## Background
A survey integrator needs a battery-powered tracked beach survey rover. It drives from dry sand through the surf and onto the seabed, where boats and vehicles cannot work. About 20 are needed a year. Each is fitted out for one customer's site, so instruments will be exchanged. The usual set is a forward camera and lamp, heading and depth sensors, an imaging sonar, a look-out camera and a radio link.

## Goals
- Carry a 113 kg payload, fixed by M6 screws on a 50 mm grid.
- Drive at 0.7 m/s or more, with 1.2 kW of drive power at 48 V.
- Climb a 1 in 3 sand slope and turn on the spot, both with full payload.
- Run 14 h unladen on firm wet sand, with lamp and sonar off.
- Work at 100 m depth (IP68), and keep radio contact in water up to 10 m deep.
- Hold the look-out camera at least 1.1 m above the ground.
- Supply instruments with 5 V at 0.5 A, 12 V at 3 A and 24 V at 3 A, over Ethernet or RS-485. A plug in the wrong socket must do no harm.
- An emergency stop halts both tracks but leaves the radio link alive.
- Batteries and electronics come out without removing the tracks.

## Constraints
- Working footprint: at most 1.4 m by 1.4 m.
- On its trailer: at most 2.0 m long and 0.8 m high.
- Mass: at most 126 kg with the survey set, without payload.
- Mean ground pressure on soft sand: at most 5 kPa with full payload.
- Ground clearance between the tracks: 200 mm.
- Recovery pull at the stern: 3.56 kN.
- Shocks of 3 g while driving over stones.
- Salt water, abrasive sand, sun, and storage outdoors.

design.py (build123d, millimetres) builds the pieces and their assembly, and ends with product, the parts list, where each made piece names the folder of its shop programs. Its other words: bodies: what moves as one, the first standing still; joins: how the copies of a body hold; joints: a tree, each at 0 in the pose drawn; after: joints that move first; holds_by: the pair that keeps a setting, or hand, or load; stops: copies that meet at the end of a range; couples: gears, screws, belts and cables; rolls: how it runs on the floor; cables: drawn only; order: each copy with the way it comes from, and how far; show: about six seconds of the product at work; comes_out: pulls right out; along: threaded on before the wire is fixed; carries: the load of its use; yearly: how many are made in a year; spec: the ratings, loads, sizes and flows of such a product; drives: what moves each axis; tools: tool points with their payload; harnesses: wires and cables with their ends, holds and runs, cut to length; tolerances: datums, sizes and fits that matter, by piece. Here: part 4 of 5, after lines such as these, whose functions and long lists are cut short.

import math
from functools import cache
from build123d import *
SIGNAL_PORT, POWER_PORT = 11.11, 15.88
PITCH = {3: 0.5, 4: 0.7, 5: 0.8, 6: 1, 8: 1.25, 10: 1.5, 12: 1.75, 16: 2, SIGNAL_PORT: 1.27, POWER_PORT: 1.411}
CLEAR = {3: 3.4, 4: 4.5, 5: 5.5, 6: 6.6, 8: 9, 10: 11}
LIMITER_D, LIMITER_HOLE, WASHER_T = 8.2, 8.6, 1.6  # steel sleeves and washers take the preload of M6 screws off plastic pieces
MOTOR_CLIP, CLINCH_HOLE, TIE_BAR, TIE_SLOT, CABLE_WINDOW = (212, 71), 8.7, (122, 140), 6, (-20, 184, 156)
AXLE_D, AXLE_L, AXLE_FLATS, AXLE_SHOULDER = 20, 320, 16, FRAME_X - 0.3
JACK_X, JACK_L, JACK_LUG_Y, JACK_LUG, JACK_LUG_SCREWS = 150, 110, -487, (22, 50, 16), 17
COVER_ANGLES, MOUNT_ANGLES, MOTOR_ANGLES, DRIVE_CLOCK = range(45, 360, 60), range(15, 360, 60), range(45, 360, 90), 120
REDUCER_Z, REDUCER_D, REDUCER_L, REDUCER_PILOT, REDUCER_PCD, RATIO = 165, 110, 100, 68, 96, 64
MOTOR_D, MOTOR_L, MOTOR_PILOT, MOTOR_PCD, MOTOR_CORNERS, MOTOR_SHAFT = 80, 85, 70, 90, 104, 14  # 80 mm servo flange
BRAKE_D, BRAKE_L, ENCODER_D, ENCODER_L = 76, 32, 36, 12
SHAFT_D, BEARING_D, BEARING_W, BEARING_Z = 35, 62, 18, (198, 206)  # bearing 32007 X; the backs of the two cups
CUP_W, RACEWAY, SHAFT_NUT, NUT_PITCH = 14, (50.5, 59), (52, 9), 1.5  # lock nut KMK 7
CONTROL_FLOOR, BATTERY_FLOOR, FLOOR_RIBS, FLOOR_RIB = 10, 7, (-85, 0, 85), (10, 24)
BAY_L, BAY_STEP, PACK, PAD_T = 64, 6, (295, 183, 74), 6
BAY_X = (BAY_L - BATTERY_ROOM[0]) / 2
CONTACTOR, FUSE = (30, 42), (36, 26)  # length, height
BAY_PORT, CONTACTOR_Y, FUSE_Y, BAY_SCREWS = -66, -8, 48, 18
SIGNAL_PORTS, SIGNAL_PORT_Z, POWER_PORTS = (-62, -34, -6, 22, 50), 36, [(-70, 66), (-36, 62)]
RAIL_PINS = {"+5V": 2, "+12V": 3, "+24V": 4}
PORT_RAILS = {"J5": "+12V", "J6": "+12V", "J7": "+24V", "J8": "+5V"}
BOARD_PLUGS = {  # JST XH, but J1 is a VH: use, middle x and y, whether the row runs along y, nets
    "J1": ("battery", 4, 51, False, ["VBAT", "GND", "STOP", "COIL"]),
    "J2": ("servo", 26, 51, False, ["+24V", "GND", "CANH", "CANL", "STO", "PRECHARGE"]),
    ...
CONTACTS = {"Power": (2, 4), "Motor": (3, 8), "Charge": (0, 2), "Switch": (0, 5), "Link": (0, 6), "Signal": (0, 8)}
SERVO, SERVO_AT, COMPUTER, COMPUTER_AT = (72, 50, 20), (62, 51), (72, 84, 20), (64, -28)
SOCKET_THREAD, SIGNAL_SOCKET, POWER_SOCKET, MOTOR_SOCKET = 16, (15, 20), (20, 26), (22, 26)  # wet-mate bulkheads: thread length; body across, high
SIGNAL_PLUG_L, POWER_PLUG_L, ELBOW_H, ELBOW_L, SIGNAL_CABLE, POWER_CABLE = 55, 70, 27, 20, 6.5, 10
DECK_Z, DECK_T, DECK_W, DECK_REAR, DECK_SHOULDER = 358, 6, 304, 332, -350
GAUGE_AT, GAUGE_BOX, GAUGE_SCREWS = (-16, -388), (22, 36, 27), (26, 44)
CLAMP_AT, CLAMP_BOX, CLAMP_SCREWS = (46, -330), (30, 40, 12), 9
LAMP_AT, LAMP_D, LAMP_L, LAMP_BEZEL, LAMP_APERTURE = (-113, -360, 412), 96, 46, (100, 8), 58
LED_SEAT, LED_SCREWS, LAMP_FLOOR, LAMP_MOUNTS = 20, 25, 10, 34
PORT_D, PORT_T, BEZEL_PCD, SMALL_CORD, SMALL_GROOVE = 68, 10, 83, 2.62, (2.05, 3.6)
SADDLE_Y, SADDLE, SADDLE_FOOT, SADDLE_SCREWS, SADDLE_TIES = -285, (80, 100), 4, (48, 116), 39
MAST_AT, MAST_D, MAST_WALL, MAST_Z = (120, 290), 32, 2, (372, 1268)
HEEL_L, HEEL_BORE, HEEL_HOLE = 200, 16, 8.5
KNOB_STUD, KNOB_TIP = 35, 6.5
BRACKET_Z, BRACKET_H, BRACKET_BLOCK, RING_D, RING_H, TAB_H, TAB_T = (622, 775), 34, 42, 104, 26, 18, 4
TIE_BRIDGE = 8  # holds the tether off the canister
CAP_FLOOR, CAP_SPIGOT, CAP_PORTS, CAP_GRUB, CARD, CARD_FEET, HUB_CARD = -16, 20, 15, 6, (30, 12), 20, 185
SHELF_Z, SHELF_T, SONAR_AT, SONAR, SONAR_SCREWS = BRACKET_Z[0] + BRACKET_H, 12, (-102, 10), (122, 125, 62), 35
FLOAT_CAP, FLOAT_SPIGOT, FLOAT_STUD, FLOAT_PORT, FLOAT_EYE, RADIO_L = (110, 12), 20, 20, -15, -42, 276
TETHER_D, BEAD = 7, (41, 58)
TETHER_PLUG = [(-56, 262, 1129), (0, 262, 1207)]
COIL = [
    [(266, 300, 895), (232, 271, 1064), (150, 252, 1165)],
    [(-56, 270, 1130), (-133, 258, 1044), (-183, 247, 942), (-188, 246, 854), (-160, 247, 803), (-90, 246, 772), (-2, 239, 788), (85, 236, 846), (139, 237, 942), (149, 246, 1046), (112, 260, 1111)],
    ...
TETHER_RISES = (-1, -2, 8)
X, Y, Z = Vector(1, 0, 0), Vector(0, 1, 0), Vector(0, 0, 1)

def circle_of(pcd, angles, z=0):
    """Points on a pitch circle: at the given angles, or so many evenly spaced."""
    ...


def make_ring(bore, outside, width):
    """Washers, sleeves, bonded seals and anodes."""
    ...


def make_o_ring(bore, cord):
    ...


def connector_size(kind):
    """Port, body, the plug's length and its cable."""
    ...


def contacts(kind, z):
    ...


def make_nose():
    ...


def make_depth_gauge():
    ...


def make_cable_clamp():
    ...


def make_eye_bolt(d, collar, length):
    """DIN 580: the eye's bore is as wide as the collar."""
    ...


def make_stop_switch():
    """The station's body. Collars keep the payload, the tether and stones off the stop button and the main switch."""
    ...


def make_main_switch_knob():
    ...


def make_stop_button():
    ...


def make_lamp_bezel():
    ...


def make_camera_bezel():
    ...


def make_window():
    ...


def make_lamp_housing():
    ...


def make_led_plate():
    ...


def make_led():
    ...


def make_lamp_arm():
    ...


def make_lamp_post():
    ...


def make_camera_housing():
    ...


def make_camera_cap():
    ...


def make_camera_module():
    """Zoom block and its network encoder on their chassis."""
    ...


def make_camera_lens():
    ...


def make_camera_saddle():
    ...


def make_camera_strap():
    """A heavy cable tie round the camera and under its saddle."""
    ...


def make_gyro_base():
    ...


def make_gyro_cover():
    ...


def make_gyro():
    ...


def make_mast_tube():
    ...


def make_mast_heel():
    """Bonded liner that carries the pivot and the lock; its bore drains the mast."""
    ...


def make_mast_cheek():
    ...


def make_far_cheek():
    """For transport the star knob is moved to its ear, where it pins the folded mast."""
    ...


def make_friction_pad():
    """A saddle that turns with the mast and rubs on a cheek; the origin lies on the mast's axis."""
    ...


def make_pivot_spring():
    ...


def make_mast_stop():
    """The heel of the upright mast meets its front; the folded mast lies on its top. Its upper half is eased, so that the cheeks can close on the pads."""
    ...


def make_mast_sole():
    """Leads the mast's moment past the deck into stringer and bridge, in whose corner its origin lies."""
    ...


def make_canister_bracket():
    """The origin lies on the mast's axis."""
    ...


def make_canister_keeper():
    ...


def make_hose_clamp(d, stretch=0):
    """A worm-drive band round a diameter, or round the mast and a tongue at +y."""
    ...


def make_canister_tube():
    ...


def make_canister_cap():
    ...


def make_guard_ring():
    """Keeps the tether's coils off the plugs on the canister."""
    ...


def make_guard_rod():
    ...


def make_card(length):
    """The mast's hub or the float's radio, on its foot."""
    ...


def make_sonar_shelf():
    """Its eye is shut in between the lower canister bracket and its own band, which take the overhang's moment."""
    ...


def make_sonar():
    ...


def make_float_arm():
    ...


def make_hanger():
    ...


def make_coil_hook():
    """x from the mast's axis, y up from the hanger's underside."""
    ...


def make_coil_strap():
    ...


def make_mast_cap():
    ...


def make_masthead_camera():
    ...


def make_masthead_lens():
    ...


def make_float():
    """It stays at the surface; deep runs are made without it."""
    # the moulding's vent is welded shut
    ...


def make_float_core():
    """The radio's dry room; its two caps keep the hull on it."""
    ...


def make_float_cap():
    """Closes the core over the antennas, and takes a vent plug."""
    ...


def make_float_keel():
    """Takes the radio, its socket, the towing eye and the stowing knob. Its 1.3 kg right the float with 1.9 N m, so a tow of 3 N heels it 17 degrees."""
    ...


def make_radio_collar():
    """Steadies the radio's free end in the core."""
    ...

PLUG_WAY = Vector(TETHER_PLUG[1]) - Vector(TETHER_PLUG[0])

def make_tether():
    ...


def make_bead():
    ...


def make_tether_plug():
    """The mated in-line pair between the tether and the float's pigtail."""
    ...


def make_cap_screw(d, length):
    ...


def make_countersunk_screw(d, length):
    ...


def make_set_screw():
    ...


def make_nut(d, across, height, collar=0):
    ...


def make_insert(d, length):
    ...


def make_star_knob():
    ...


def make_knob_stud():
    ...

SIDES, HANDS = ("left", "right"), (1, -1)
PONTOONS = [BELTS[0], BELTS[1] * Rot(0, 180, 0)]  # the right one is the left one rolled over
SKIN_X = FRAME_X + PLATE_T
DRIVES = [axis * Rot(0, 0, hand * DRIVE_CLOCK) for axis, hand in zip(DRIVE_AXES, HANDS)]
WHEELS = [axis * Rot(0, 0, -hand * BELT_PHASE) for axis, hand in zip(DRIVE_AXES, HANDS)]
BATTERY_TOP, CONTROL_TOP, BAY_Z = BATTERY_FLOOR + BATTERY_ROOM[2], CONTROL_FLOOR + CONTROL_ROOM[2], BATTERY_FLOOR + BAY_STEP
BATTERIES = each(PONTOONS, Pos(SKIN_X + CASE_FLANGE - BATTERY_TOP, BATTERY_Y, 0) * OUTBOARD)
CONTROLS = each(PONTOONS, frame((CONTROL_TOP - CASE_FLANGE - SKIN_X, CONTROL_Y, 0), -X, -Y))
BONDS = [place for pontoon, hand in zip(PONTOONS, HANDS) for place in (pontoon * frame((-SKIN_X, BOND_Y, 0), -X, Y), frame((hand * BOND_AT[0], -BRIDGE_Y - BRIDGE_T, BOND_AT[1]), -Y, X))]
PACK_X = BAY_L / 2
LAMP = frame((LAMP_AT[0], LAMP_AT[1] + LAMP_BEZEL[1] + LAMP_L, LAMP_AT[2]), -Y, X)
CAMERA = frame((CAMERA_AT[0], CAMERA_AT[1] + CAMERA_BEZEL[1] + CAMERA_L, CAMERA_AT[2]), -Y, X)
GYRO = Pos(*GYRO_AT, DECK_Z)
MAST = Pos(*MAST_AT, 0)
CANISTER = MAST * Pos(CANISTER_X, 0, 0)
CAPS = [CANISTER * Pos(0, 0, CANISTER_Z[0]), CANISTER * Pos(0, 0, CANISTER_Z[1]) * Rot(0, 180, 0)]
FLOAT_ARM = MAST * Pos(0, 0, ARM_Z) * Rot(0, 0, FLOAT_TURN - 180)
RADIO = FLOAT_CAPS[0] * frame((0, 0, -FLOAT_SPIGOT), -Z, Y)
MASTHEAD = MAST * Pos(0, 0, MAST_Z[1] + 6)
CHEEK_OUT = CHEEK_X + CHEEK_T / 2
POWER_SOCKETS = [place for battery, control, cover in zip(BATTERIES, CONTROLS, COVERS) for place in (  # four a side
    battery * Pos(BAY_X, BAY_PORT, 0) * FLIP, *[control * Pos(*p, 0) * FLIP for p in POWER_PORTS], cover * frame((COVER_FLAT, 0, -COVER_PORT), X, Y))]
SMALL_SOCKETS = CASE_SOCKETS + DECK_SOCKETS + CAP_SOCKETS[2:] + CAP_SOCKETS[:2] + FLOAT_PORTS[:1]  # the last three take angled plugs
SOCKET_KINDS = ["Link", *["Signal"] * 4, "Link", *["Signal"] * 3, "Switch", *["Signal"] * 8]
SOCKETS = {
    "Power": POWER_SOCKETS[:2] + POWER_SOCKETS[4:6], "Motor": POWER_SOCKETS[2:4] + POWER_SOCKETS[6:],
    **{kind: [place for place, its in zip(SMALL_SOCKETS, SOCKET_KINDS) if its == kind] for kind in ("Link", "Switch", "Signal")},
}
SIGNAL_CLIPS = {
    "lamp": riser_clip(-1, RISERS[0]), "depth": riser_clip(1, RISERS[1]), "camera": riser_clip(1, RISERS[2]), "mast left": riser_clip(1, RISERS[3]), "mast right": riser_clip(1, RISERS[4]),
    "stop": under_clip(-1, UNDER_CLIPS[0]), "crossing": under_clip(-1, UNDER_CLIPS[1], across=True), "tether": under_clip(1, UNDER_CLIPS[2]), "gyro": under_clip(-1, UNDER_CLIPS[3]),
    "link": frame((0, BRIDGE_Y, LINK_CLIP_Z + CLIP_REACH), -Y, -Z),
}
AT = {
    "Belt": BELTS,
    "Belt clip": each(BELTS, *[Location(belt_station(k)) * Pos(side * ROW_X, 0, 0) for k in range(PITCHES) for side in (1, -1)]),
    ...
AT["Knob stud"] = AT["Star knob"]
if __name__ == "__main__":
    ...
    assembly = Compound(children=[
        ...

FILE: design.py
        *[place * make_countersunk_screw(6, 16) for place in AT["Deck screw"]],  # Deck screw
        *[place * make_nose() for place in AT["Nose"]],  # Nose
        *[place * make_insert(6, 12) for place in AT["Nose insert"]],  # Nose insert
        *[place * make_cap_screw(6, 25) for place in AT["Nose screw"]],  # Nose screw
        *[place * make_eye_bolt(16, 35, 27) for place in AT["Tow eye"]],  # Tow eye
        *[place * make_nut(16, 24, 8) for place in AT["Tow eye nut"]],  # Tow eye nut
        *[place * make_stop_switch() for place in AT["Stop switch"]],  # Stop switch
        *[place * make_stop_button() for place in AT["Stop button"]],  # Stop button
        *[place * make_main_switch_knob() for place in AT["Main switch knob"]],  # Main switch knob
        *[place * make_nut(22, 28, 5) for place in AT["Stop switch nut"]],  # Stop switch nut
        *[place * make_depth_gauge() for place in AT["Depth gauge"]],  # Depth gauge
        *[place * make_insert(4, 8) for place in AT["Gauge insert"]],  # Gauge insert
        *[place * make_cap_screw(4, 12) for place in AT["Gauge screw"]],  # Gauge screw
        *[place * make_cable_clamp() for place in AT["Cable clamp"]],  # Cable clamp
        *[place * make_cap_screw(5, 20) for place in AT["Cable clamp screw"]],  # Cable clamp screw
        *[place * make_lamp_housing() for place in AT["Lamp housing"]],  # Lamp housing
        *[place * make_lamp_bezel() for place in AT["Lamp bezel"]],  # Lamp bezel
        *[place * make_led_plate() for place in AT["LED plate"]],  # LED plate
        *[place * make_led() for place in AT["LED"]],  # LED
        *[place * make_cap_screw(3, 8) for place in AT["LED plate screw"]],  # LED plate screw
        *[place * make_lamp_arm() for place in AT["Lamp arm"]],  # Lamp arm
        *[place * make_cap_screw(5, 16) for place in AT["Lamp screw"]],  # Lamp screw
        *[place * make_lamp_post() for place in AT["Lamp post"]],  # Lamp post
        *[place * make_cap_screw(6, 20) for place in AT["Foot screw"]],  # Foot screw
        *[place * make_window() for place in AT["Window"]],  # Window
        *[place * make_o_ring(66.9, SMALL_CORD) for place in AT["Window O-ring"]],  # Window O-ring
        *[place * make_cap_screw(4, 12) for place in AT["Bezel screw"]],  # Bezel screw
        *[place * make_camera_housing() for place in AT["Camera housing"]],  # Camera housing
        *[place * make_camera_bezel() for place in AT["Camera bezel"]],  # Camera bezel
        *[place * make_camera_cap() for place in AT["Camera cap"]],  # Camera cap
        *[place * make_o_ring(75.9, SMALL_CORD) for place in AT["Camera cap O-ring"]],  # Camera cap O-ring
        *[place * make_cap_screw(4, 12) for place in AT["Camera cap screw"]],  # Camera cap screw
        *[place * make_camera_module() for place in AT["Camera module"]],  # Camera module
        *[place * make_camera_lens() for place in AT["Camera lens"]],  # Camera lens
        *[place * make_cap_screw(3, 8) for place in AT["Module screw"]],  # Module screw
        *[place * make_camera_saddle() for place in AT["Camera saddle"]],  # Camera saddle
        *[place * make_ring(CLEAR[6], LIMITER_D, SADDLE_FOOT) for place in AT["Saddle sleeve"]],  # Saddle sleeve
        *[place * make_ring(6.4, 12, WASHER_T) for place in AT["Saddle washer"]],  # Saddle washer
        *[place * make_cap_screw(6, 12) for place in AT["Saddle screw"]],  # Saddle screw
        *[place * make_camera_strap() for place in AT["Camera strap"]],  # Camera strap
        *[place * make_gyro_base() for place in AT["Gyro base"]],  # Gyro base
        *[place * make_o_ring(107.4, SMALL_CORD) for place in AT["Gyro O-ring"]],  # Gyro O-ring
        *[place * make_gyro() for place in AT["Gyro"]],  # Gyro
        *[place * make_gyro_cover() for place in AT["Gyro cover"]],  # Gyro cover
        *[place * make_cap_screw(5, 20) for place in AT["Gyro cover screw"]],  # Gyro cover screw
        *[place * make_mast_cheek() for place in AT["Mast cheek"]],  # Mast cheek
        *[place * make_far_cheek() for place in AT["Far cheek"]],  # Far cheek
        *[place * make_friction_pad() for place in AT["Friction pad"]],  # Friction pad
        *[place * make_mast_sole() for place in AT["Mast sole"]],  # Mast sole
        *[place * make_cap_screw(6, 25) for place in AT["Sole screw"]],  # Sole screw
        *[place * make_cap_screw(6, 35) for place in AT["Cheek screw"]],  # Cheek screw
        *[place * make_mast_stop() for place in AT["Mast stop"]],  # Mast stop
        *[place * make_cap_screw(6, 20) for place in AT["Mast stop screw"]],  # Mast stop screw
        *[place * make_cap_screw(8, 80) for place in AT["Pivot bolt"]],  # Pivot bolt
        *[place * make_nut(8, 13, 6.8, 2.4) for place in AT["Pivot nut"]],  # Pivot nut
        *[place * make_pivot_spring() for place in AT["Pivot spring washer"]],  # Pivot spring washer
        *[place * make_star_knob() for place in AT["Star knob"]],  # Star knob
        *[place * make_knob_stud() for place in AT["Knob stud"]],  # Knob stud
        *[place * make_mast_tube() for place in AT["Mast tube"]],  # Mast tube
        *[place * make_mast_heel() for place in AT["Mast heel"]],  # Mast heel
        *[place * make_canister_bracket() for place in AT["Canister bracket"]],  # Canister bracket
        *[place * make_canister_keeper() for place in AT["Canister keeper"]],  # Canister keeper
        *[place * make_hose_clamp(RING_D - 2) for place in AT["Canister band"]],  # Canister band
        *[place * make_hose_clamp(MAST_D, TAB_T) for place in AT["Mast band"]],  # Mast band
        *[place * make_canister_tube() for place in AT["Canister tube"]],  # Canister tube
        *[place * make_canister_cap() for place in AT["Canister cap"]],  # Canister cap
        *[place * make_o_ring(63.9, SMALL_CORD) for place in AT["Canister O-ring"]],  # Canister O-ring
        *[place * make_set_screw() for place in AT["Canister set screw"]],  # Canister set screw
        *[place * make_guard_rod() for place in AT["Guard rod"]],  # Guard rod
        *[place * make_guard_ring() for place in AT["Guard ring"]],  # Guard ring
        *[place * make_cap_screw(4, 12) for place in AT["Guard screw"]],  # Guard screw
        *[place * make_card(HUB_CARD) for place in AT["Mast hub"]],  # Mast hub
        *[place * make_sonar_shelf() for place in AT["Sonar shelf"]],  # Sonar shelf
        *[place * make_sonar() for place in AT["Sonar"]],  # Sonar
        *[place * make_ring(CLEAR[6], LIMITER_D, SHELF_T) for place in AT["Sonar sleeve"]],  # Sonar sleeve
        *[place * make_ring(6.4, 12, WASHER_T) for place in AT["Sonar washer"]],  # Sonar washer
        *[place * make_cap_screw(6, 25) for place in AT["Sonar screw"]],  # Sonar screw
        *[place * make_float_arm() for place in AT["Float arm"]],  # Float arm
        *[place * make_float() for place in AT["Float"]],  # Float
        *[place * make_float_core() for place in AT["Float core"]],  # Float core
        *[place * make_float_cap() for place in AT["Float cap"]],  # Float cap
        *[place * make_float_keel() for place in AT["Float keel"]],  # Float keel
        *[place * make_o_ring(55.9, SMALL_CORD) for place in AT["Float O-ring"]],  # Float O-ring
        *[place * make_ring(4.3, 9, 0.8) for place in AT["Float washer"]],  # Float washer
        *[place * make_cap_screw(4, 25) for place in AT["Float screw"]],  # Float screw
        *[place * make_eye_bolt(6, 20, 13) for place in AT["Float eye"]],  # Float eye
        *[place * make_radio_collar() for place in AT["Radio collar"]],  # Radio collar
        *[place * make_card(RADIO_L) for place in AT["Radio"]],  # Radio
        *[place * make_hanger() for place in AT["Hanger"]],  # Hanger
        *[place * make_cap_screw(6, 25) for place in AT["Pinch screw"]],  # Pinch screw
        *[place * make_coil_hook() for place in AT["Coil hook"]],  # Coil hook
        *[place * make_cap_screw(5, 16) for place in AT["Hook screw"]],  # Hook screw
        *[place * make_coil_strap() for place in AT["Coil strap"]],  # Coil strap
        *[place * make_mast_cap() for place in AT["Mast cap"]],  # Mast cap
        *[place * make_masthead_camera() for place in AT["Masthead camera"]],  # Masthead camera
        *[place * make_masthead_lens() for place in AT["Masthead lens"]],  # Masthead lens
        *[place * make_tether() for place in AT["Tether"]],  # Tether
        *[place * make_bead() for place in AT["Bead"]],  # Bead
        *[place * make_tether_plug() for place in AT["Tether plug"]],  # Tether plug
    ])


# ---------------------------------------------------------------- order of assembly


def all_of(*pieces):
    return [f"{piece}-{k + 1}" for piece in pieces for k in range(len(AT[piece]))]


def share(piece, k, parts=2):
    """The k-th of so many equal shares of a piece's copies; of two, 0 is the left pontoon's and 1 the right one's."""
    count = len(AT[piece]) // parts
    return all_of(piece)[k * count : (k + 1) * count]


def put(copies, way=None, travel=40):
    step = {"put": [copies] if isinstance(copies, str) else copies}
    return step if way is None else {**step, "from": list(way), "travel": travel}


def wrap(copies, how):
    return {**put(copies), "in_place": how}


def group(name, *steps):
    return {"group": name, "steps": list(steps)}


def heading(place, way=Z):
    return (place * Pos(way)).position - place.position


def small(what, *numbers):
    """The copies of the sockets or plugs at these places of SMALL_SOCKETS, counted from 1."""
    straight = len(SMALL_SOCKETS) - len(AT["Elbow plug"])
    return [f"Elbow plug-{n - straight}" if what == "plug" and n > straight else f"{SOCKET_KINDS[n - 1]} {what}-{SOCKET_KINDS[:n].count(SOCKET_KINDS[n - 1])}" for n in numbers]


def anode_set(k, seat):
    """Washer, anode and screw at one of a pontoon's four seats."""
    return [share("Anode washer", k)[seat], (share("Anode", k) + share("Idler anode", k))[seat], share("Anode screw", k)[seat]]

def pontoon_steps(k):
    """One pontoon is built up on its inner side plate, from units that are wired, closed and leak-tested on the bench."""
    n, out = k + 1, X * HANDS[k]
    sockets, plugs = (share(f"Power {what}", k) + share(f"Motor {what}", k) for what in ("socket", "plug"))
    cones, cups = share("Bearing inner ring", k), share("Bearing outer ring", k)

    def mine(piece):
        return share(piece, k)

    def plate_steps(half, way):
        hands = {"Slide rail": -1, "Rail sleeve": -1, "Rail screw": 1, "Rail washer": -1, "Rail nut": -1, "Jack lug": 1, "Jack lug screw": -1}
        return [put(share(piece, 2 * k + half, 4), way * hand, 55) for piece, hand in hands.items()]

    def anode_steps(seat, way):
        return [put(copy, way, 20) for copy in anode_set(k, seat)]

    return [
        group(f"shaft {n}", put(mine("Output shaft")), put(mine("Seal sleeve"), -out, 130), put(mine("Journal sleeve"), out)),
        group(f"gear motor {n}", put(mine("Reducer case") + mine("Reducer output") + mine("Reducer input")),
              put(mine("Motor stator") + mine("Motor rotor") + mine("Motor brake") + mine("Motor encoder"), -out), put(mine("Motor screw"), -out, 140)),
        group(f"tail {n}", put(mine("Tail cover")), put(mine("Cover O-ring"), out), put(sockets[3], heading(DRIVES[k], X)), put(mine("Vent plug")[2], -out)),
        group(f"drive {n}", put(mine("Drive housing")), put(mine("Circlip")[0], out, 80), put(mine("Bearing spacer"), out, 80), put([cups[1], cones[1]], out, 80), put(mine("Circlip")[1], out, 80),
              put(mine("Shaft seal")[0], out, 80), put(mine("Seal spacer"), out, 80), put(mine("Shaft seal")[1], out, 80), put(mine("V-ring"), out),
              put(f"@shaft {n}", out, 130), put([cups[0], cones[0]], -out, 220), put(mine("Shaft nut"), -out, 200),
              *[{**put(key), "path": [list(heading(WHEELS[k], X * side * 12)), list(-out * 190)]} for key, side in zip(mine("Shaft key"), (1, -1))],
              put(f"@gear motor {n}", -out, 220), put(mine("Bonded seal"), out, 130), put(mine("Reducer screw"), out, 150),
              put(f"@tail {n}", -out, 90), put(mine("Cover screw"), -out, 100)),
        group(f"sprockets {n}", put(mine("Drum")), put(mine("Sprocket")[0], -out), put(share("Sprocket sleeve", 2 * k, 4), -out), put(mine("Sprocket screw"), -out),
              put(mine("Sprocket")[1], out), put(share("Sprocket sleeve", 2 * k + 1, 4), out), put(mine("Drive hub"), out), put(mine("Hub screw"), out, 80)),
        group(f"idler {n}", put(mine("Idler hub")), *anode_steps(3, out),
              *[put(share(piece, 2 * k + half, 4), way) for half, way in enumerate((-out, out)) for piece in ("Idler bush", "Idler wheel", "Idler sleeve", "Idler screw")],
              put(mine("Idler axle"), out, 320)),
        group(f"battery lid {n}", put(mine("Battery lid")), put(mine("Battery handle"), out),
              *[put(mine(piece)[end], way) for end, way in enumerate((-Y, Y)) for piece in ("Handle washer", "Handle screw")], put(mine("Charge socket"), out), put(mine("Charge cap"), out)),
        group(f"battery {n}", put(mine("Battery case")), put(sockets[0], -out), put(mine("Contactor") + mine("Main fuse"), out, 90), put(mine("Bay screw"), out, 90),
              put(mine("Battery pack"), out, 90), put(mine("Pack pad"), out), put(mine("Battery lid O-ring"), out), put(f"@battery lid {n}", out),
              put(mine("Battery lid screw"), out, 50), put(mine("Vent plug")[0], out)),
        group(f"electronics {n}", put(mine("Electronics case")), put(sockets[1:3], out), put(small("socket", *range(5 * k + 1, 5 * k + 6)), Y),
              put(mine("Standoff"), -out, 70), put(mine("Servo drive") + mine("Computer"), -out, 70), put(mine("Unit screw"), -out, 70),
              put(mine("Power board"), -out, 70), put(mine("Board screw"), -out, 70), put(mine("Electronics lid O-ring"), -out), put(mine("Electronics lid"), -out),
              put(mine("Electronics lid screw"), -out), put(mine("Vent plug")[1], -out)),
        group(f"outer side {n}", put(mine("Outer side plate")), put(mine("Clinch nut"), -out), *plate_steps(1, out), *anode_steps(1, out),
              put(mine("Fender lug"), out), put(mine("Fender lug screw"), -out), put(mine("Fender"), -Y), put(mine("Fender screw"), -Y)),
        group(f"pontoon {n}", put(mine("Inner side plate")), put(mine("Inner clinch nut"), out), *plate_steps(0, -out), put(mine("Bridge lug"), -out), put(mine("Lug screw"), out),
              put(mine("Bridge dowel")[0], -Y), put(mine("Bridge dowel")[1], Y), *anode_steps(0, -out),
              put(mine("Bulkhead"), out), put(share("Frame screw", 2 * k, 4), -out),
              put(f"@drive {n}", -out, 320), put(mine("Drive washer"), -out, 90), put(mine("Drive screw"), -out, 110), put(f"@sprockets {n}", out, 320), put(mine("Shaft screw"), out, 60), put(f"@idler {n}", out),
              put(f"@outer side {n}", out, 100), put(share("Frame screw", 2 * k + 1, 4), out),
              *[put(mine(piece), out) for piece in ("Hub bush", "Bush washer", "Bush screw")], *anode_steps(2, out),
              put(mine("Jack nut"), Z), put(mine("Jack screw"), -Y, 110),
              put(f"@electronics {n}", -out, 100), put(mine("Case washer"), -out), put(mine("Case screw"), -out), put(f"@battery {n}", out, 120), put(mine("Battery washer"), out), put(mine("Battery screw"), out),
              *[put(plug, heading(socket), 22) for plug, socket in zip(plugs[:3], POWER_SOCKETS[4 * k :])],
              put(mine("Power cable clip"), -out), put(mine("Power clip screw"), -out),
              put(mine("Belt") + mine("Belt clip"), out, 400)),  # the idler is drawn right back for this, and the belt tensioned after
    ]


ORDER = [
    *pontoon_steps(0),
    *pontoon_steps(1),
    group("nose", put("Nose-1"), put(all_of("Nose insert"), Y), put(all_of("Gauge insert"), Z)),
    group("lamp", put("Lamp housing-1"), put(small("socket", 11), Y), put(all_of("LED plate", "LED"), -Y), put(all_of("LED plate screw"), -Y), put("Window O-ring-1", -Y), put("Window-1", -Y),
          put("Lamp bezel-1", -Y), put(all_of("Bezel screw")[:4], -Y), put("Lamp arm-1", Y), put(share("Lamp screw", 0), Y)),
    group("camera chassis", put("Camera cap-1"), put("Camera cap O-ring-1", -Y), put(small("socket", 12), Y), put(all_of("Camera module", "Camera lens"), -Y), put(share("Module screw", 0, 4), -Y)),
    group("camera", put("Camera housing-1"), put("Window O-ring-2", -Y), put("Window-2", -Y), put("Camera bezel-1", -Y), put(all_of("Bezel screw")[4:], -Y),
          put("@camera chassis", Y, 190), put(all_of("Camera cap screw"), Y)),
    group("gyro", put("Gyro base-1"), put(small("socket", 13), -Z), put("Gyro-1", Z), put(share("Module screw", 1, 4), Z), put("Gyro O-ring-1", Z, 60)),
    group("canister top", put("Canister cap-2"), put("Canister O-ring-2", -Z), put(small("socket", 14, 15), Z)),
    group("canister", put("Canister cap-1"), put("Canister O-ring-1", Z), put(small("socket", 16, 17), -Z), put("Mast hub-1", Z), put(share("Module screw", 2, 4), Z, 50),
          put("Canister tube-1", Z, 190), put("@canister top", Z, 50), put(all_of("Canister set screw")[::2], Y), put(all_of("Canister set screw")[1::2], -Y)),
    group("radio cap", put("Float keel-1"), put("Float O-ring-1", -Z), put(small("socket", 18), Z), put("Radio-1", -Z), put(share("Module screw", 3, 4), -Z), put("Radio collar-1", -Z)),
    group("float", put("Float cap-1"), put("Float O-ring-2", Z), put("Vent plug-7", -Z), put("Float core-1", Z), put(share("Float washer", 1), -Z), put(share("Float screw", 1), -Z),
          put("Float-1", Z, 340), put("@radio cap", Z, 340), put(share("Float washer", 0), Z), put(share("Float screw", 0), Z), put("Float eye-1", Z)),
    group("mast foot", put("Mast stop-1"), put("Mast cheek-1", X), put(share("Mast stop screw", 0), X), put("Far cheek-1", -X), put(share("Mast stop screw", 1), -X)),
    group("deck", put("Deck-1"), put("Lamp post-1", Z), put(all_of("Foot screw"), -Z),
          put(all_of("Stop switch", "Stop button", "Main switch knob"), Z, 50), put("Stop switch nut-1", -Z)),
    group("mast", put("Mast tube-1"), put("Mast heel-1", -Z, HEEL_L + 10),
          *[put(copy, -Z, 450) for copy in ("Canister bracket-2", "Mast band-3", "Mast band-2", "Sonar shelf-1", "Canister bracket-1", "Mast band-1")],
          put("Float arm-1", Z, 130), put("Pinch screw-1", heading(FLOAT_ARM, -Y)), put("Hanger-1", Z, 50), put("Pinch screw-2", -Y),
          put("Coil hook-1", -Y), put(all_of("Hook screw"), -Y), put("Mast cap-1", Z), put(all_of("Masthead camera", "Masthead lens"), Z),
          put("Sonar-1", Z), *[put(all_of(piece), -Z) for piece in ("Sonar sleeve", "Sonar washer", "Sonar screw")],
          put("@canister", X, 60), put(all_of("Canister keeper"), X, 60), wrap(all_of("Canister band"), "opened"), put("Friction pad-1", X), put("Friction pad-2", -X)),
    group("bridge frame", put("Bridge-1"), put(all_of("Stringer"), Y), put(share("Stringer screw", 0), -Y), put("@nose", -Y), put(all_of("Nose screw"), Y),
          *[put(copy, heading(clip), 20) for k, clip in enumerate(AT["Cable clip"][:-1]) for copy in (f"Cable clip-{k + 1}", f"Clip screw-{k + 1}")]),
    put("@pontoon 1"),
    put("@bridge frame", -Y), put(share("Bridge bolt", 0, 4), -Y),
    put("@pontoon 2", Y), put(share("Bridge bolt", 1, 4), -Y),
    put("Bridge-2", Y, 16), put(share("Bridge bolt", 1), Y, 32), put(share("Stringer screw", 1), Y), put("Tow eye-1", Y), put("Tow eye nut-1", -Y),
    put(all_of("Cable clip")[-1], -Y), put(all_of("Clip screw")[-1], -Y), put("Mast sole-1", Z), put(share("Sole screw", 0), -X), put(share("Sole screw", 1), Y),
    *[put(f"{piece}-{k + 1}", heading(place), 20) for k, place in enumerate(BONDS) for piece in ("Bond washer", "Bond screw")],
    put("@deck", Z, 60), put(all_of("Deck screw"), Z), put("@mast foot", Z), put(all_of("Cheek screw"), -Z),
    put("Camera saddle-1", Z), *[put(all_of(piece), Z) for piece in ("Saddle sleeve", "Saddle washer", "Saddle screw")], put("@camera", Z), wrap(all_of("Camera strap"), "tied"),
    put("@lamp", -Y), put(share("Lamp screw", 1), -Y),
    put("@gyro", Z), put("Gyro cover-1", Z, 80), put(all_of("Gyro cover screw"), Z),
    put("Depth gauge-1", Z), put(all_of("Gauge screw"), Z), put("Cable clamp-1", Z), put(all_of("Cable clamp screw"), Z),
    put("@mast", Z, 150), put("Pivot spring washer-1", X), put("Pivot bolt-1", X, 85), put("Pivot spring washer-2", -X), put("Pivot nut-1", -X), put(["Star knob-1", "Knob stud-1"], X),
    *[put(f"Motor plug-{k + 1}", heading(SOCKETS["Motor"][k]), 22) for k in (1, 3)],
    *[{**put(small("plug", *range(5 * k + 1, 5 * k + 6))), "path": [[0, 20, 0], [-50 * hand, 0, 0]]} for k, hand in enumerate(HANDS)],
    put(small("plug", 11, 12), Y), put(small("plug", 13), -Z), put(small("plug", 14, 15), Z),
    *[put(all_of(piece), Z, 20) for piece in ("Guard rod", "Guard ring", "Guard screw")], put(small("plug", 16, 17), -Z),
    {**put("@float"), "path": [[0, 0, -30], [0, 200, 0]]}, put(["Star knob-2", "Knob stud-2"], Z), put("Elbow plug-3", Z),
    wrap(all_of("Tether", "Bead", "Tether plug"), "wound"), wrap("Coil strap-1", "tied"),
]


# ---------------------------------------------------------------- wiring
#
# Each pontoon has its own supply
#   48 V, 14 A: pack > 20 A main fuse > contactor > battery cable > servo drive > motor cable > motor (3 x 11 A), brake, encoder and thermistor
#   48 V, 3 A: the pack's fused auxiliary output > battery cable > power board J1, which makes
#     24 V, 3 A: servo logic and brake (J2), camera on the left or lamp on the right (J7)
#     12 V, 3 A: computer (J3), float's tether on the left or gyro on the right (J5), sonar on the left or mast hub and masthead camera on the right (J6)
#     5 V, 0.5 A: depth gauge (J8)
#   54.6 V, 10 A: charger > capped socket in the battery's lid > the pack's charge inlet, whose diode keeps the socket dead
# Each payload port has an electronic current limit. Its data pairs go from the socket straight to the computer.
# The switch station takes 48 V from the right board (J9), and gives three lines back, which the link cable (J4) takes on to the left one with the CAN bus:
#   MAIN, through the main switch, enables all converters; computers, gyro and radio stay on after a stop
#   STOP, from MAIN through one contact of the stop button, feeds the contactors' coils and precharges the servos through 470 ohms
#   SAFE, from MAIN through the other contact, releases the servos' safe torque off; without it the spring brakes close
# A coil's return is switched by its computer's watchdog output (RUN). That comes on only at the operator's command, with the servo's bus within 2 V of the pack,
# and drops at a stop by button or radio, a leak, a hot motor or a lost link. STOP and SAFE must agree, and the bus must fall after a stop, or it stays off.

PAIR_COLOURS = ("red", "black", "white", "green", "orange", "blue", "yellow")
ETHERNET, RS485 = ["TX+", "TX-", "RX+", "RX-"], ["A", "B"]
COIL_AMPS = 0.07
BATTERY_CORES = [("B+", "1", "red", 14), ("B-", "2", "black", 14), ("VBAT", "3", "orange", 1.7), ("GND", "4", "blue", 1.7), ("STOP", "5", "yellow", COIL_AMPS), ("COIL", "6", "grey", COIL_AMPS)]
PHASE_CORES = [("U", "1", "brown", 11), ("V", "2", "black", 11), ("W", "3", "grey", 11)]
FEEDBACK_CORES = [("ENC+", "4", "red", 0.1), ("ENC-", "5", "blue", 0.1), ("ENC_A", "6", "white", 0.02), ("ENC_B", "7", "green", 0.02), ("TEMP+", "8", "orange", 0.01), ("TEMP-", "9", "pink", 0.01),
                  ("BRAKE+", "10", "yellow", 0.45), ("BRAKE-", "11", "violet", 0.45)]


def spot(place, *point):
    return [round(v, 2) for v in (place * Pos(*point)).position]


def way_out(place, way):
    return [round(v, 4) for v in heading(place, Vector(way).normalized())]


def terminal(on, by, place, point, out, row=None, **more):
    return {"on": on, "by": by, "at": spot(place, *point), "out": way_out(place, out), **({"row": way_out(place, row)} if row else {}), **more}


def placed(copy):
    piece, n = copy.rsplit("-", 1)
    return AT[piece][int(n) - 1]


def dry_side(socket):
    """The end of a bulkhead connector inside its housing."""
    place, pins = placed(socket), contacts(socket.split()[0], -SOCKET_THREAD)
    return terminal(socket, "lead", place, (0, 0, -SOCKET_THREAD), -Z, pins={str(pin): spot(place, *point) for pin, point in enumerate(pins, 1)})


def wet_side(socket, plug, tag):
    """Where the cable leaves a moulded wet-mate plug."""
    kind = socket.split()[0]
    point, out = ((ELBOW_L, 0, ELBOW_H), X) if plug.startswith("Elbow") else ((0, 0, connector_size(kind)[2]), Z)
    keyed = f"a pin for each voltage; tag: {tag}" if kind == "Signal" else f"by its {sum(CONTACTS[kind])} contacts"
    return terminal(socket, "mould", placed(plug), point, out, drawn=plug, keyed=keyed)


def clipped(clip, cable=SIGNAL_CABLE):
    return {"by": clip, "at": spot(placed(clip), 0, 0, cable / 2 + 1.5), "along": way_out(placed(clip), Y)}


def run(place, *via):
    return [spot(place, *step) if isinstance(step, tuple) else step for step in via]


def harness(name, after, ends, *runs, **more):
    return {"name": name, "after": after, "ends": ends, "runs": list(runs), **more}


def in_order(nets):
    return {net: pin for pin, net in enumerate(nets, 1)}


def payload_pins(rail, data):
    """The contact of each net in a payload connector: supply, return, then the pairs."""
    return {"V+": RAIL_PINS[rail], "GND": 1, **{net: pin for pin, net in enumerate(data, 5)}}


def straight(pins, size, amps):
    """From these pins of end a to those of end b in their order: a supply pair, then the signals."""
    return [[net, f"a.{pin}", f"b.{k + 1}", f"{size} {PAIR_COLOURS[k]} PTFE", amps if k < 2 else 0.02] for k, (net, pin) in enumerate(pins.items())]


def twisted(via):
    return {"via": via, "cover": "twisted"}


def battery_wiring(k):
    side, n, bay = SIDES[k].capitalize(), k + 1, BATTERIES[k] * Pos(BAY_X, 0, BAY_Z)
    pack, face, fuse, contactor = f"Battery pack-{n}", PACK_X - PACK[0] / 2 - BAY_X, f"Main fuse-{n}", f"Contactor-{n}"
    return [
        harness(f"{side} pack lead", pack, {"a": terminal(pack, "lead", bay, (face, FUSE_Y + 12, 54), -X), "b": terminal(fuse, "ferrule", bay, (0, FUSE_Y + 12, FUSE[1]), Z)},
                run(bay, "a", 46, "b"), wires=[["B+", "a.1", "b.1", "AWG12 red silicone", 14]]),
        harness(f"{side} fuse link", pack, {"a": terminal(fuse, "ferrule", bay, (0, FUSE_Y - 12, FUSE[1]), Z), "b": terminal(contactor, "ferrule", bay, (0, CONTACTOR_Y + 10, CONTACTOR[1]), Z)},
                run(bay, "a", 68, (0, 20, 63), "b"), wires=[["B+", "a.1", "b.1", "AWG12 red silicone", 14]]),
        harness(f"{side} battery outlet", pack,
                {"socket": dry_side(f"Power socket-{2 * k + 1}"), "switched": terminal(contactor, "ferrule", bay, (0, CONTACTOR_Y - 10, CONTACTOR[1]), Z),
                 "coil": terminal(contactor, "ferrule", bay, (-6, CONTACTOR_Y - CONTACTOR[0] / 2, 24), -Y, X), "pack": terminal(pack, "ferrule", bay, (face, BAY_PORT, 44), -X, Y)},
                run(bay, "socket", 105, (0, -38, 62), "switched"), run(bay, "socket", 55, "coil"), run(bay, "socket", 57, "pack"),
                wires=[[net, f"socket.{pin}", to, f"AWG{12 if amps > 5 else 22} {colour} silicone", amps]
                       for (net, pin, colour, amps), to in zip(BATTERY_CORES, ("switched.1", "pack.1", "pack.2", "pack.3", "coil.1", "coil.2"))]),
        harness(f"{side} charge lead", pack, {"a": dry_side(f"Charge socket-{n}"), "b": terminal(pack, "XT30", bay, (face, 77, 16), -X, Z, fitted_in_place=True)},
                run(bay, "a", 130, (-20, 52, 42), (-23, 45, 24), (-18, 70, 14), "b"), wires=[["CHARGE+", "a.1", "b.1", "AWG16 red silicone", 10], ["CHARGE-", "a.2", "b.2", "AWG16 black silicone", 10]]),
    ]


def electronics_wiring(k):
    side, n, case = SIDES[k].capitalize(), k + 1, CONTROLS[k]
    after, servo, face, top = share("Board screw", k)[0], f"Servo drive-{n}", SERVO_AT[0] + 8 - SERVO[0] / 2, CONTROL_FLOOR + SERVO[2]

    def plug(ref):
        keyed = "a pin for each voltage" if ref in PORT_RAILS else "by its size, and by the lead's length"
        return {"board": f"Power board-{n}", "ref": ref, "keyed": keyed, "fitted_in_place": ref not in ("J2", "J3")}  # a connector's tail is threaded through its port first

    def port(i, ref, length, data=None):
        (use, *_, nets), socket, y = BOARD_PLUGS[ref], dry_side(*small("socket", 5 * k + i + 1)), SIGNAL_PORTS[i]
        ends, supply = {"a": plug(ref), "b": socket}, run(case, "a", length, (-78, y - 2 * i, 43), "b")
        if not data:
            return harness(f"{side} {use} tail", after, ends, supply, wires=straight(in_order(nets), "AWG22", 0.4))
        pin, jack = RAIL_PINS[PORT_RAILS[ref]], (COMPUTER_AT[0] + 8, COMPUTER_AT[1] + (-30, -14, 16, 32)[i - 1])
        ends["data"] = terminal(f"Computer-{n}", f"JST GH {len(data)}", case, (*jack, top), Z, Y, keyed="like ports serve alike", fitted_in_place=True)
        wires = [[nets[pin - 1], f"a.{pin}", f"b.{pin}", "AWG22 red PTFE", 1.5], ["GND", "a.1", "b.1", "AWG22 black PTFE", 1.5]]
        wires += [[net, f"data.{j}", f"b.{j + 4}", f"AWG26 {PAIR_COLOURS[j + 1]} PTFE", 0.02] for j, net in enumerate(data, 1)]
        return harness(f"{side} {use} tail", after, ends, supply, twisted(run(case, "b", 200, (-72, y - 2, 54), (-30, (y + jack[1]) / 2 - 4, 55), (45, jack[1], 55), "data")), wires=wires)

    ports = [[("J4", 50), ("J5", 45, ETHERNET), ("J6", 50, ETHERNET), ("J7", 50, ETHERNET), ("J8", 60, RS485)], [("J4", 50), ("J5", 45, RS485), ("J6", 50, ETHERNET), ("J7", 50, RS485), ("J9", 60)]]
    return [
        harness(f"{side} supply inlet", after, {"socket": dry_side(f"Power socket-{2 * k + 2}"), "servo": terminal(servo, "ferrule", case, (face, 69, 24), -X, Y), "board": plug("J1")},
                run(case, "socket", 132, (-50, 75, 46), (-10, 75, 30), "servo"), run(case, "socket", 100, (-60, 56, 48), (-34, 44, 53), "board"),
                wires=[[net, f"socket.{pin}", to, f"AWG{12 if amps > 5 else 22} {colour} silicone", amps]
                       for (net, pin, colour, amps), to in zip(BATTERY_CORES, ("servo.1", "servo.2", "board.1", "board.2", "board.3", "board.4"))]),
        harness(f"{side} motor outlet", after,
                {"socket": dry_side(f"Motor socket-{2 * k + 1}"), "phases": terminal(servo, "ferrule", case, (face, 53, 24), -X, Y), "feedback": terminal(servo, "JST PH 8", case, (46, 58, top), Z, Y)},
                run(case, "socket", 82, (-16, 57, 36), "phases"), run(case, "socket", 117, (-19, 62, 48), (25, 60, 50), "feedback"),
                wires=[[net, f"socket.{pin}", f"phases.{pin}", f"AWG16 {colour} silicone", amps] for net, pin, colour, amps in PHASE_CORES]
                + [[net, f"socket.{pin}", f"feedback.{int(pin) - 3}", f"AWG26 {colour} PTFE", amps] for net, pin, colour, amps in FEEDBACK_CORES]),
        harness(f"{side} servo logic", after, {"a": plug("J2"), "b": terminal(servo, "JST XH 6", case, (48, 33, top), Z, X)},
                run(case, "a", 70, (24, 33, 50), "b"), wires=straight(in_order(BOARD_PLUGS["J2"][-1]), "AWG24", 0.6)),
        harness(f"{side} computer lead", after, {"a": plug("J3"), "b": terminal(f"Computer-{n}", "JST XH 7", case, (46, COMPUTER_AT[1], top), Z, Y)},
                run(case, "a", 55, (31, COMPUTER_AT[1], 48), "b"), wires=straight(in_order(BOARD_PLUGS["J3"][-1]), "AWG24", 0.7)),
        *[port(i, *row) for i, row in enumerate(ports[k])],
    ]


def drive_wiring(k):
    side, n, drive, back = SIDES[k].capitalize(), k + 1, DRIVES[k], REDUCER_Z - REDUCER_L - MOTOR_L
    (sockets, plugs), hand = (share(f"Power {what}", k) + share(f"Motor {what}", k) for what in ("socket", "plug")), HANDS[k]
    leads = [f"{end}.{pin + 1}" for end, pins in (("motor", 3), ("encoder", 6), ("brake", 2)) for pin in range(pins)]
    return [
        harness(f"{side} motor leads", f"Reducer screw-{4 * n}",
                {"socket": dry_side(sockets[3]), "motor": terminal(f"Motor stator-{n}", "MR30", drive, (-44, 0, back), -Z, Y),
                 "encoder": terminal(f"Motor encoder-{n}", "JST GH 6", drive, (0, -ENCODER_D / 2, back - BRAKE_L - 6), -Y, X), "brake": terminal(f"Motor brake-{n}", "JST PH 2", drive, (-28, -8, back - BRAKE_L), -Z, X)},
                run(drive, "motor", 155, (-42, 10, -62), (-15, 36, -72), (12, 18, -73), "socket"), run(drive, "encoder", 90, (0, -38, -64), (4, -34, -75), (22, -10, -72), "socket"),
                run(drive, "brake", 105, (-28, -14, -74), (-4, -16, -77), "socket"),
                wires=[[net, lead, f"socket.{pin}", f"AWG{16 if amps > 5 else 26} {colour} silicone", amps] for (net, pin, colour, amps), lead in zip(PHASE_CORES + FEEDBACK_CORES, leads)]),
        harness(f"{side} battery cable", plugs[1], {"a": wet_side(sockets[0], plugs[0], "battery"), "b": wet_side(sockets[1], plugs[1], "battery")},
                run(PONTOONS[k], "a", 435, (-50, -75, -66), (-45, 20, -60), (-10, 80, -10), (22, 45, 45), (20, -5, 62), "b"),  # long enough to unplug with the battery drawn out
                cables=[{"kind": "6x0.5 rubber subsea cable", "d": POWER_CABLE, "from": "a", "to": "b",
                         "cores": [[net, pin, pin, colour + " 4 mm2" * (amps > 5), amps] for net, pin, colour, amps in BATTERY_CORES]}]),
        harness(f"{side} motor cable", f"Power clip screw-{n}", {"a": wet_side(sockets[2], plugs[2], "motor"), "b": wet_side(sockets[3], plugs[3], "motor")},
                run(PONTOONS[k], "a", (465, 505)[k], (22, -25, 88), (5, 45, 88), [hand * 345, 120, 234], [hand * 290, 160, 243], "clip", 225, [hand * 250, 275, 285], [hand * 220, 338, 312], "b"),
                holds={"clip": clipped(f"Power cable clip-{n}", POWER_CABLE)},
                cables=[{"kind": "11x0.25 screened hybrid servo cable", "d": POWER_CABLE, "from": "a", "to": "b",
                         "cores": [[net, pin, pin, colour + " 1.5 mm2" * (amps > 5), amps] for net, pin, colour, amps in PHASE_CORES + FEEDBACK_CORES]}]),
        harness(f"{side} anode bond", "Bridge-2",
                {end: {"on": on, "by": "ring M5", "at": spot(place, 0, 0, 0), "out": [0, 0, -1], "row": way_out(place, Z)} for end, on, place in zip("ab", (f"Inner side plate-{n}", "Bridge-1"), BONDS[2 * k :])},
                ["a", 100, [hand * 265, -342, 143], [hand * 232, -333, 148], "b"], wires=[["BOND", "a.1", "b.1", "1.5 mm2 red flex", 0.1]]),
    ]


def sea_cable(name, a, b, pins, amps, *via, d=SIGNAL_CABLE, colour="black", after="Elbow plug-1"):
    """An end is the number of a small socket, or the moulded lead of a unit. A cable is tied to the side plate where it leaves a pontoon."""
    ends = {key: wet_side(*small("socket", end), *small("plug", end), name.lower()) if isinstance(end, int) else end for key, end in (("a", a), ("b", b))}
    first, last = ([EXIT_LENGTH, f"exit {end}"] if f"exit {end}" in HOLDS else [] for end in (a, b))
    via = [*first, *via, *last[::-1]]
    cores = [[net, str(pin), str(pin), PAIR_COLOURS[k], amps if k < 2 else 0.02] for k, (net, pin) in enumerate(pins.items())]
    return harness(name, after, ends, run(WORLD, "a", *via, "b"), holds={step: HOLDS[step] for step in via if isinstance(step, str)},
                   cables=[{"kind": f"{len(pins)}x0.5 twisted-pair subsea cable, {colour}", "colour": colour, "d": d, "from": "a", "to": "b", "cores": cores}])


def unit_tail(name, after, socket, unit, pins, amps, place, *via):
    ends = {"a": dry_side(*small("socket", socket)), "b": {**unit, "fitted_in_place": True}}
    return harness(name, after, ends, twisted(run(place, "a", *via, "b")), wires=straight(pins, "AWG24", amps))


NET_12V, NET_24V = payload_pins("+12V", ETHERNET), payload_pins("+24V", ETHERNET)
BUS_5V, BUS_12V, BUS_24V = (payload_pins(rail, RS485) for rail in RAIL_PINS)
EXIT_LENGTH = 69
WORLD = Location()
HOLDS = {
    **{name: clipped(f"Cable clip-{k + 1}") for k, name in enumerate(SIGNAL_CLIPS)},
    **{f"exit {n}": {"tie": f"Inner side plate-{k + 1}", "at": spot(PONTOONS[k], -SKIN_X - SIGNAL_CABLE / 2 - 1, sum(TIE_BAR) / 2, z), "along": [0, 1, 0]}
       for k in (0, 1) for n, z in enumerate(SIGNAL_PORTS, 5 * k + 1)},
    "clamp": {"by": "Cable clamp-1", "at": [*CLAMP_AT, DECK_Z + SIGNAL_CABLE / 2], "along": [0, 1, 0]},
    "canister": {"tie": "Canister keeper-1", "at": spot(CANISTER, (RING_D + TETHER_D) / 2 + TIE_BRIDGE, 0, BRACKET_Z[0] + BRACKET_H / 2), "along": [0, 0, 1]},
    **{name: {"tie": "Mast tube-1", "at": spot(MAST, 14, 14, z), "along": [0, 0, 1]} for name, z in (("low tie", 875), ("middle tie", 1085), ("high tie", 1195))},
}
HARNESSES = [
    *[loom for k in (0, 1) for wiring in (battery_wiring, electronics_wiring, drive_wiring) for loom in wiring(k)],
    unit_tail("Lamp tail", "LED plate screw-1", 11, terminal("LED plate-1", "solder", LAMP, (0, -14, LAMP_L - LED_SEAT), (0, 1, 1), X), BUS_24V, 0.85, LAMP, 29, (0, 0, 26), (0, -5, 31)),
    unit_tail("Camera tail", "Module screw-1", 12, terminal("Camera module-1", "JST PH 6", CAMERA, (0, 12, 70), -Z, X), NET_24V, 0.3, CAMERA, 65),
    unit_tail("Gyro tail", "Module screw-3", 13, terminal("Gyro-1", "JST PH 4", GYRO, (0, 6, 53), Z, X), BUS_12V, 0.35, GYRO, 85, (0, 22, 68)),
    unit_tail("Radio tail", "Module screw-7", 18, terminal("Radio-1", "JST PH 6", RADIO, (0, -6, 36), -Y, X), NET_12V, 0.5, RADIO, 60, (0, -20, 20)),
    *[unit_tail(f"Canister inlet {i + 1}", "Module screw-5", 16 + i, terminal("Mast hub-1", "JST PH 6", CAPS[0], (0, 6 * way, 34), Y * way, X), NET_12V, 1.5, CAPS[0], 60, (0, 22 * way, 22)) for i, way in enumerate((-1, 1))],
    *[unit_tail(f"Canister outlet {i + 1}", "Module screw-5", 14 + i, terminal("Mast hub-1", "JST PH 6", CAPS[0], (0, 6 * way, 150), Y * way, X), NET_12V, 1.5, CAPS[0], 170, (-10, 22 * way, 135), (6, 22 * way, 120), (16, 18 * way, 150))
      for i, way in enumerate((-1, 1))],
    sea_cable("Link cable", 1, 6, in_order(BOARD_PLUGS["J4"][-1]), 0.2, 440, (255, 175, 140), (222, 205, 225), (150, 262, 268), (70, 303, 264), "link", 370, (-90, 298, 266), (-190, 232, 272), (-250, 170, 245)),
    sea_cable("Gyro cable", 7, 13, BUS_12V, 0.35, 330, (-245, 165, 222), (-200, 135, 255), (-160, 80, 284), (-100, 35, 300), "gyro", 205, (-70, -85, 285), (-48, -135, 262)),
    sea_cable("Lamp cable", 9, 11, BUS_24V, 0.85, 425, (-252, 165, 176), (-222, 128, 218), (-185, 55, 254), (-125, -25, 266), (-84, -56, 284), "lamp", 260, (-88, -78, 395), (-112, -140, 412)),
    sea_cable("Camera cable", 4, 12, NET_24V, 0.3, 315, (245, 165, 212), (195, 138, 248), (150, 100, 262), (95, 78, 280), "camera",
              390, (100, 85, 385), (150, 85, 378), (180, 45, 398), (150, 10, 450), (118, -45, 445), colour="blue"),
    sea_cable("Depth gauge lead", 5, terminal("Depth gauge-1", "lead", AT["Depth gauge"][0], (GAUGE_BOX[0] / 2, -4, 18), X), BUS_5V, 0.02,
              365, (243, 164, 238), (205, 122, 266), (175, 62, 278), (120, 10, 275), (82, -16, 290), "depth", 375, (70, -38, 388), (55, -85, 392), (46, -170, 364), "clamp", 105, (36, -378, 374)),
    sea_cable("Stop button lead", 10, terminal("Stop switch-1", "lead", AT["Stop switch"][0], (0, 0, -40), -Z), in_order(BOARD_PLUGS["J9"][-1]), 0.4,
              370, (-252, 174, 148), (-200, 165, 225), (-130, 108, 276), (-84, 122, 302), "stop", 185, (-55, 215, 290), (-12, 250, 275)),
    sea_cable("Left mast cable", 3, 16, NET_12V, 1.5, 315, (246, 172, 186), (175, 165, 250), (95, 150, 280), "mast left", 365, (70, 138, 460), (95, 168, 530), (150, 217, 552)),
    sea_cable("Right mast cable", 8, 17, NET_12V, 0.6, 325, (-244, 168, 198), (-200, 145, 238), (-170, 100, 290), (-125, 78, 304), "crossing", 240, (20, 110, 288), (62, 172, 283), "mast right",
              360, (70, 175, 460), (95, 195, 525), (150, 245, 552)),
    sea_cable("Sonar lead", 15, terminal("Sonar-1", "lead", AT["Sonar"][0], (20, SONAR[1] / 2, 24), Y), NET_12V, 1.5, 180, (200, 301, 925), (165, 312, 950), "low tie", 305, (140, 325, 800), (125, 375, 735), (70, 402, 700)),
    sea_cable("Masthead lead", 14, terminal("Masthead camera-1", "lead", MASTHEAD, (-31, 0, 20), -X), NET_12V, 0.25,
              225, (200, 280, 960), (150, 298, 1025), "middle tie", 120, (145, 312, 1150), "high tie", 175, (125, 325, 1240), (88, 330, 1272), (68, 308, 1290), d=5),
    # The lead and the coil are one cable; the tie at the canister is undone to launch the float
    sea_cable("Tether lead", 2, terminal("Tether-1", "lead", WORLD, COIL[0][0], -Vector(TETHER_RISES)), NET_12V, 0.5, 345, (250, 178, 162), (190, 190, 250), (105, 208, 296), "tether",
              500, (92, 338, 306), (145, 358, 350), (186, 346, 410), (228, 326, 484), (262, 303, 560), "canister", 270, (283, 297, 773), d=TETHER_D, colour="green", after="Coil strap-1"),
    sea_cable("Float pigtail", terminal("Tether plug-1", "mould", WORLD, TETHER_PLUG[1], PLUG_WAY), 18, NET_12V, 0.5, 335, (45, 295, 1256), (80, 385, 1232), (78, 462, 1188), d=5, after="Coil strap-1"),
]


# ---------------------------------------------------------------- product

ALUMINIUM, STAINLESS, ACETAL = "aluminium 6061-T6", "stainless steel 316", "acetal (POM)"  # the acetal is a UV-stabilised grade, and the HDPE of wheels and rails is UHMW
BLACK, BRIGHT, GREEN, ORANGE = "black anodised", "stainless steel", "#5fe02a plastic", "#f2500f plastic"
TRACK = "snowmobile track belt 381 x 2688, 64 mm pitch, 18 mm lugs, with rods and stainless clips"
MOTOR = "brushless servo motor 80 mm, 48 V 600 W, 1.75 N m at 3300 rpm, with absolute encoder, winding thermistor and spring brake 2 N m"
REDUCER = "planetary reducer 110, two-stage 64:1, hollow output with two keyways, 150 N m rated, 300 N m peak"
BEARING = "taper roller bearing 32007 X, 35 x 62 x 18"
WHEEL_LIMITER = "knurled compression limiter sleeve for M6, 10 x 20, stainless"
WHEEL_SCREW = "flanged button head screw ISO 7380-2 M6x30, A4, with thread lock patch"
STOP_SWITCH = "submersible switch station: latching emergency stop button with two normally closed contacts and rotary main switch, 60 V DC 1 A, with moulded lead"
LIGHT_ENGINE = "LED light engine with three emitters, driver and thermal cut-back, 24 V 20 W"
ZOOM_CAMERA = "zoom camera module with network encoder, 24 V 7 W"
MAST_CAMERA = "submersible wide-angle camera 12 V 3 W, with moulded lead and thread lock on its stud"
TETHER = "towing tether cable 7 mm x 13.5 m, polyurethane over aramid and three screened pairs, with 14 foam floats, a moulded in-line plug and a towing lanyard at each end"
STAR_KNOB = "star knob 40, M8x35 stainless stud, DIN 6336"
SERRATED = "serrated lock washer DIN 6798 A 5.3, A4"
BONDING = "serrated lock washer DIN 6798 A 6.4, A4"  # with its screw and clinch nut it bonds a housing to the anode of its side plate
TURNS = 360 / PITCH[8]  # degrees of a jack screw or the mast lock for each mm
UNLOCKED = (KNOB_STUD - CHEEK_OUT + MAST_D / 2 + 1) * TURNS


def made(folder, material, finish):
    return {"folder": folder, "material": material, "finish": finish}


def bought(what, material, finish, grams, **more):
    return {"bought": what, "material": material, "finish": finish, "grams": grams, **more}


def fastener(standard):
    return {"bought": standard, "material": STAINLESS, "finish": BRIGHT}


def locked(standard):
    return fastener(f"{standard} with thread lock")


def o_ring(size):
    return {"bought": f"ORING {size}", "material": "rubber NBR", "finish": "black rubber"}


def male(d, start, end):
    return {"male": True, "d": d, "pitch": PITCH[d], "from": [0, 0, start], "to": [0, 0, end]}


def female(d, mouth, depth):
    return {"male": False, "d": d, "pitch": PITCH[d], "from": list(mouth), "to": [mouth[0], mouth[1], mouth[2] + depth]}


def sleeve(body, on_socket):
    """The thread of a wet-mate connector's locking sleeve."""
    return {"male": on_socket, "d": body[0], "pitch": 1.5, "from": [0, 0, 7], "to": [0, 0, body[1] - 3]}


def nut_thread(on_shaft, start, end):
    return {"male": on_shaft, "d": SHAFT_D, "pitch": NUT_PITCH, "from": [0, 0, start], "to": [0, 0, end]}


def contact_ratings(kind):
    inner, outer = CONTACTS[kind]
    return f"{inner} x 25 A and " * bool(inner) + f"{outer} x {10 if kind == 'Charge' else 5} A, 300 V"


def wet_socket(kind, grams):
    port, body, *_ = connector_size(kind)
    name = f"wet-mate bulkhead connector {'5/8-18' if port == POWER_PORT else '7/16-20'} with {body[0]} mm shell and O-ring, {contact_ratings(kind)}"
    return bought(name, STAINLESS, BRIGHT, grams, threads=[male(port, 0, -SOCKET_THREAD), sleeve(body, True)])


def wet_plug(kind, what, finish, grams):
    return bought(f"wet-mate {what} with locking sleeve for {connector_size(kind)[1][0]} mm shell, {contact_ratings(kind)}", ACETAL, finish, grams, threads=[sleeve(connector_size(kind)[1], False)])


REDUCER_THREADS = [female(8, p, -16) for p in circle_of(REDUCER_PCD, 4)] + [female(5, p, 12) for p in circle_of(MOTOR_PCD, MOTOR_ANGLES, -REDUCER_L)]
JACK_THREADS = [{"male": False, "d": 8, "pitch": PITCH[8], "from": [-AXLE_D / 2, 0, end * JACK_X], "to": [AXLE_D / 2, 0, end * JACK_X]} for end in (1, -1)]


def pontoon_bodies(k, side):
    def mine(*pieces):
        return [copy for piece in pieces for copy in share(piece, k)]

    return {
        f"{side} sprockets": mine("Reducer output", "Output shaft", "Shaft key", "Shaft nut", "Seal sleeve", "Journal sleeve", "Bearing inner ring", "Drive hub", "Shaft screw", "Hub screw",
                                  "Drum", "Sprocket", "Sprocket sleeve", "Sprocket screw") + anode_set(k, 2),
        f"{side} rotor": mine("Motor rotor", "Reducer input"),
        f"{side} idler axle": mine("Idler axle"),
        f"{side} idler": mine("Idler hub", "Idler wheel", "Idler bush", "Idler sleeve", "Idler screw") + anode_set(k, 3),
        **{f"{side} {half} jack": [f"Jack screw-{2 * k + i}", f"Jack nut-{2 * k + i}"] for i, half in ((1, "inner"), (2, "outer"))},
    }
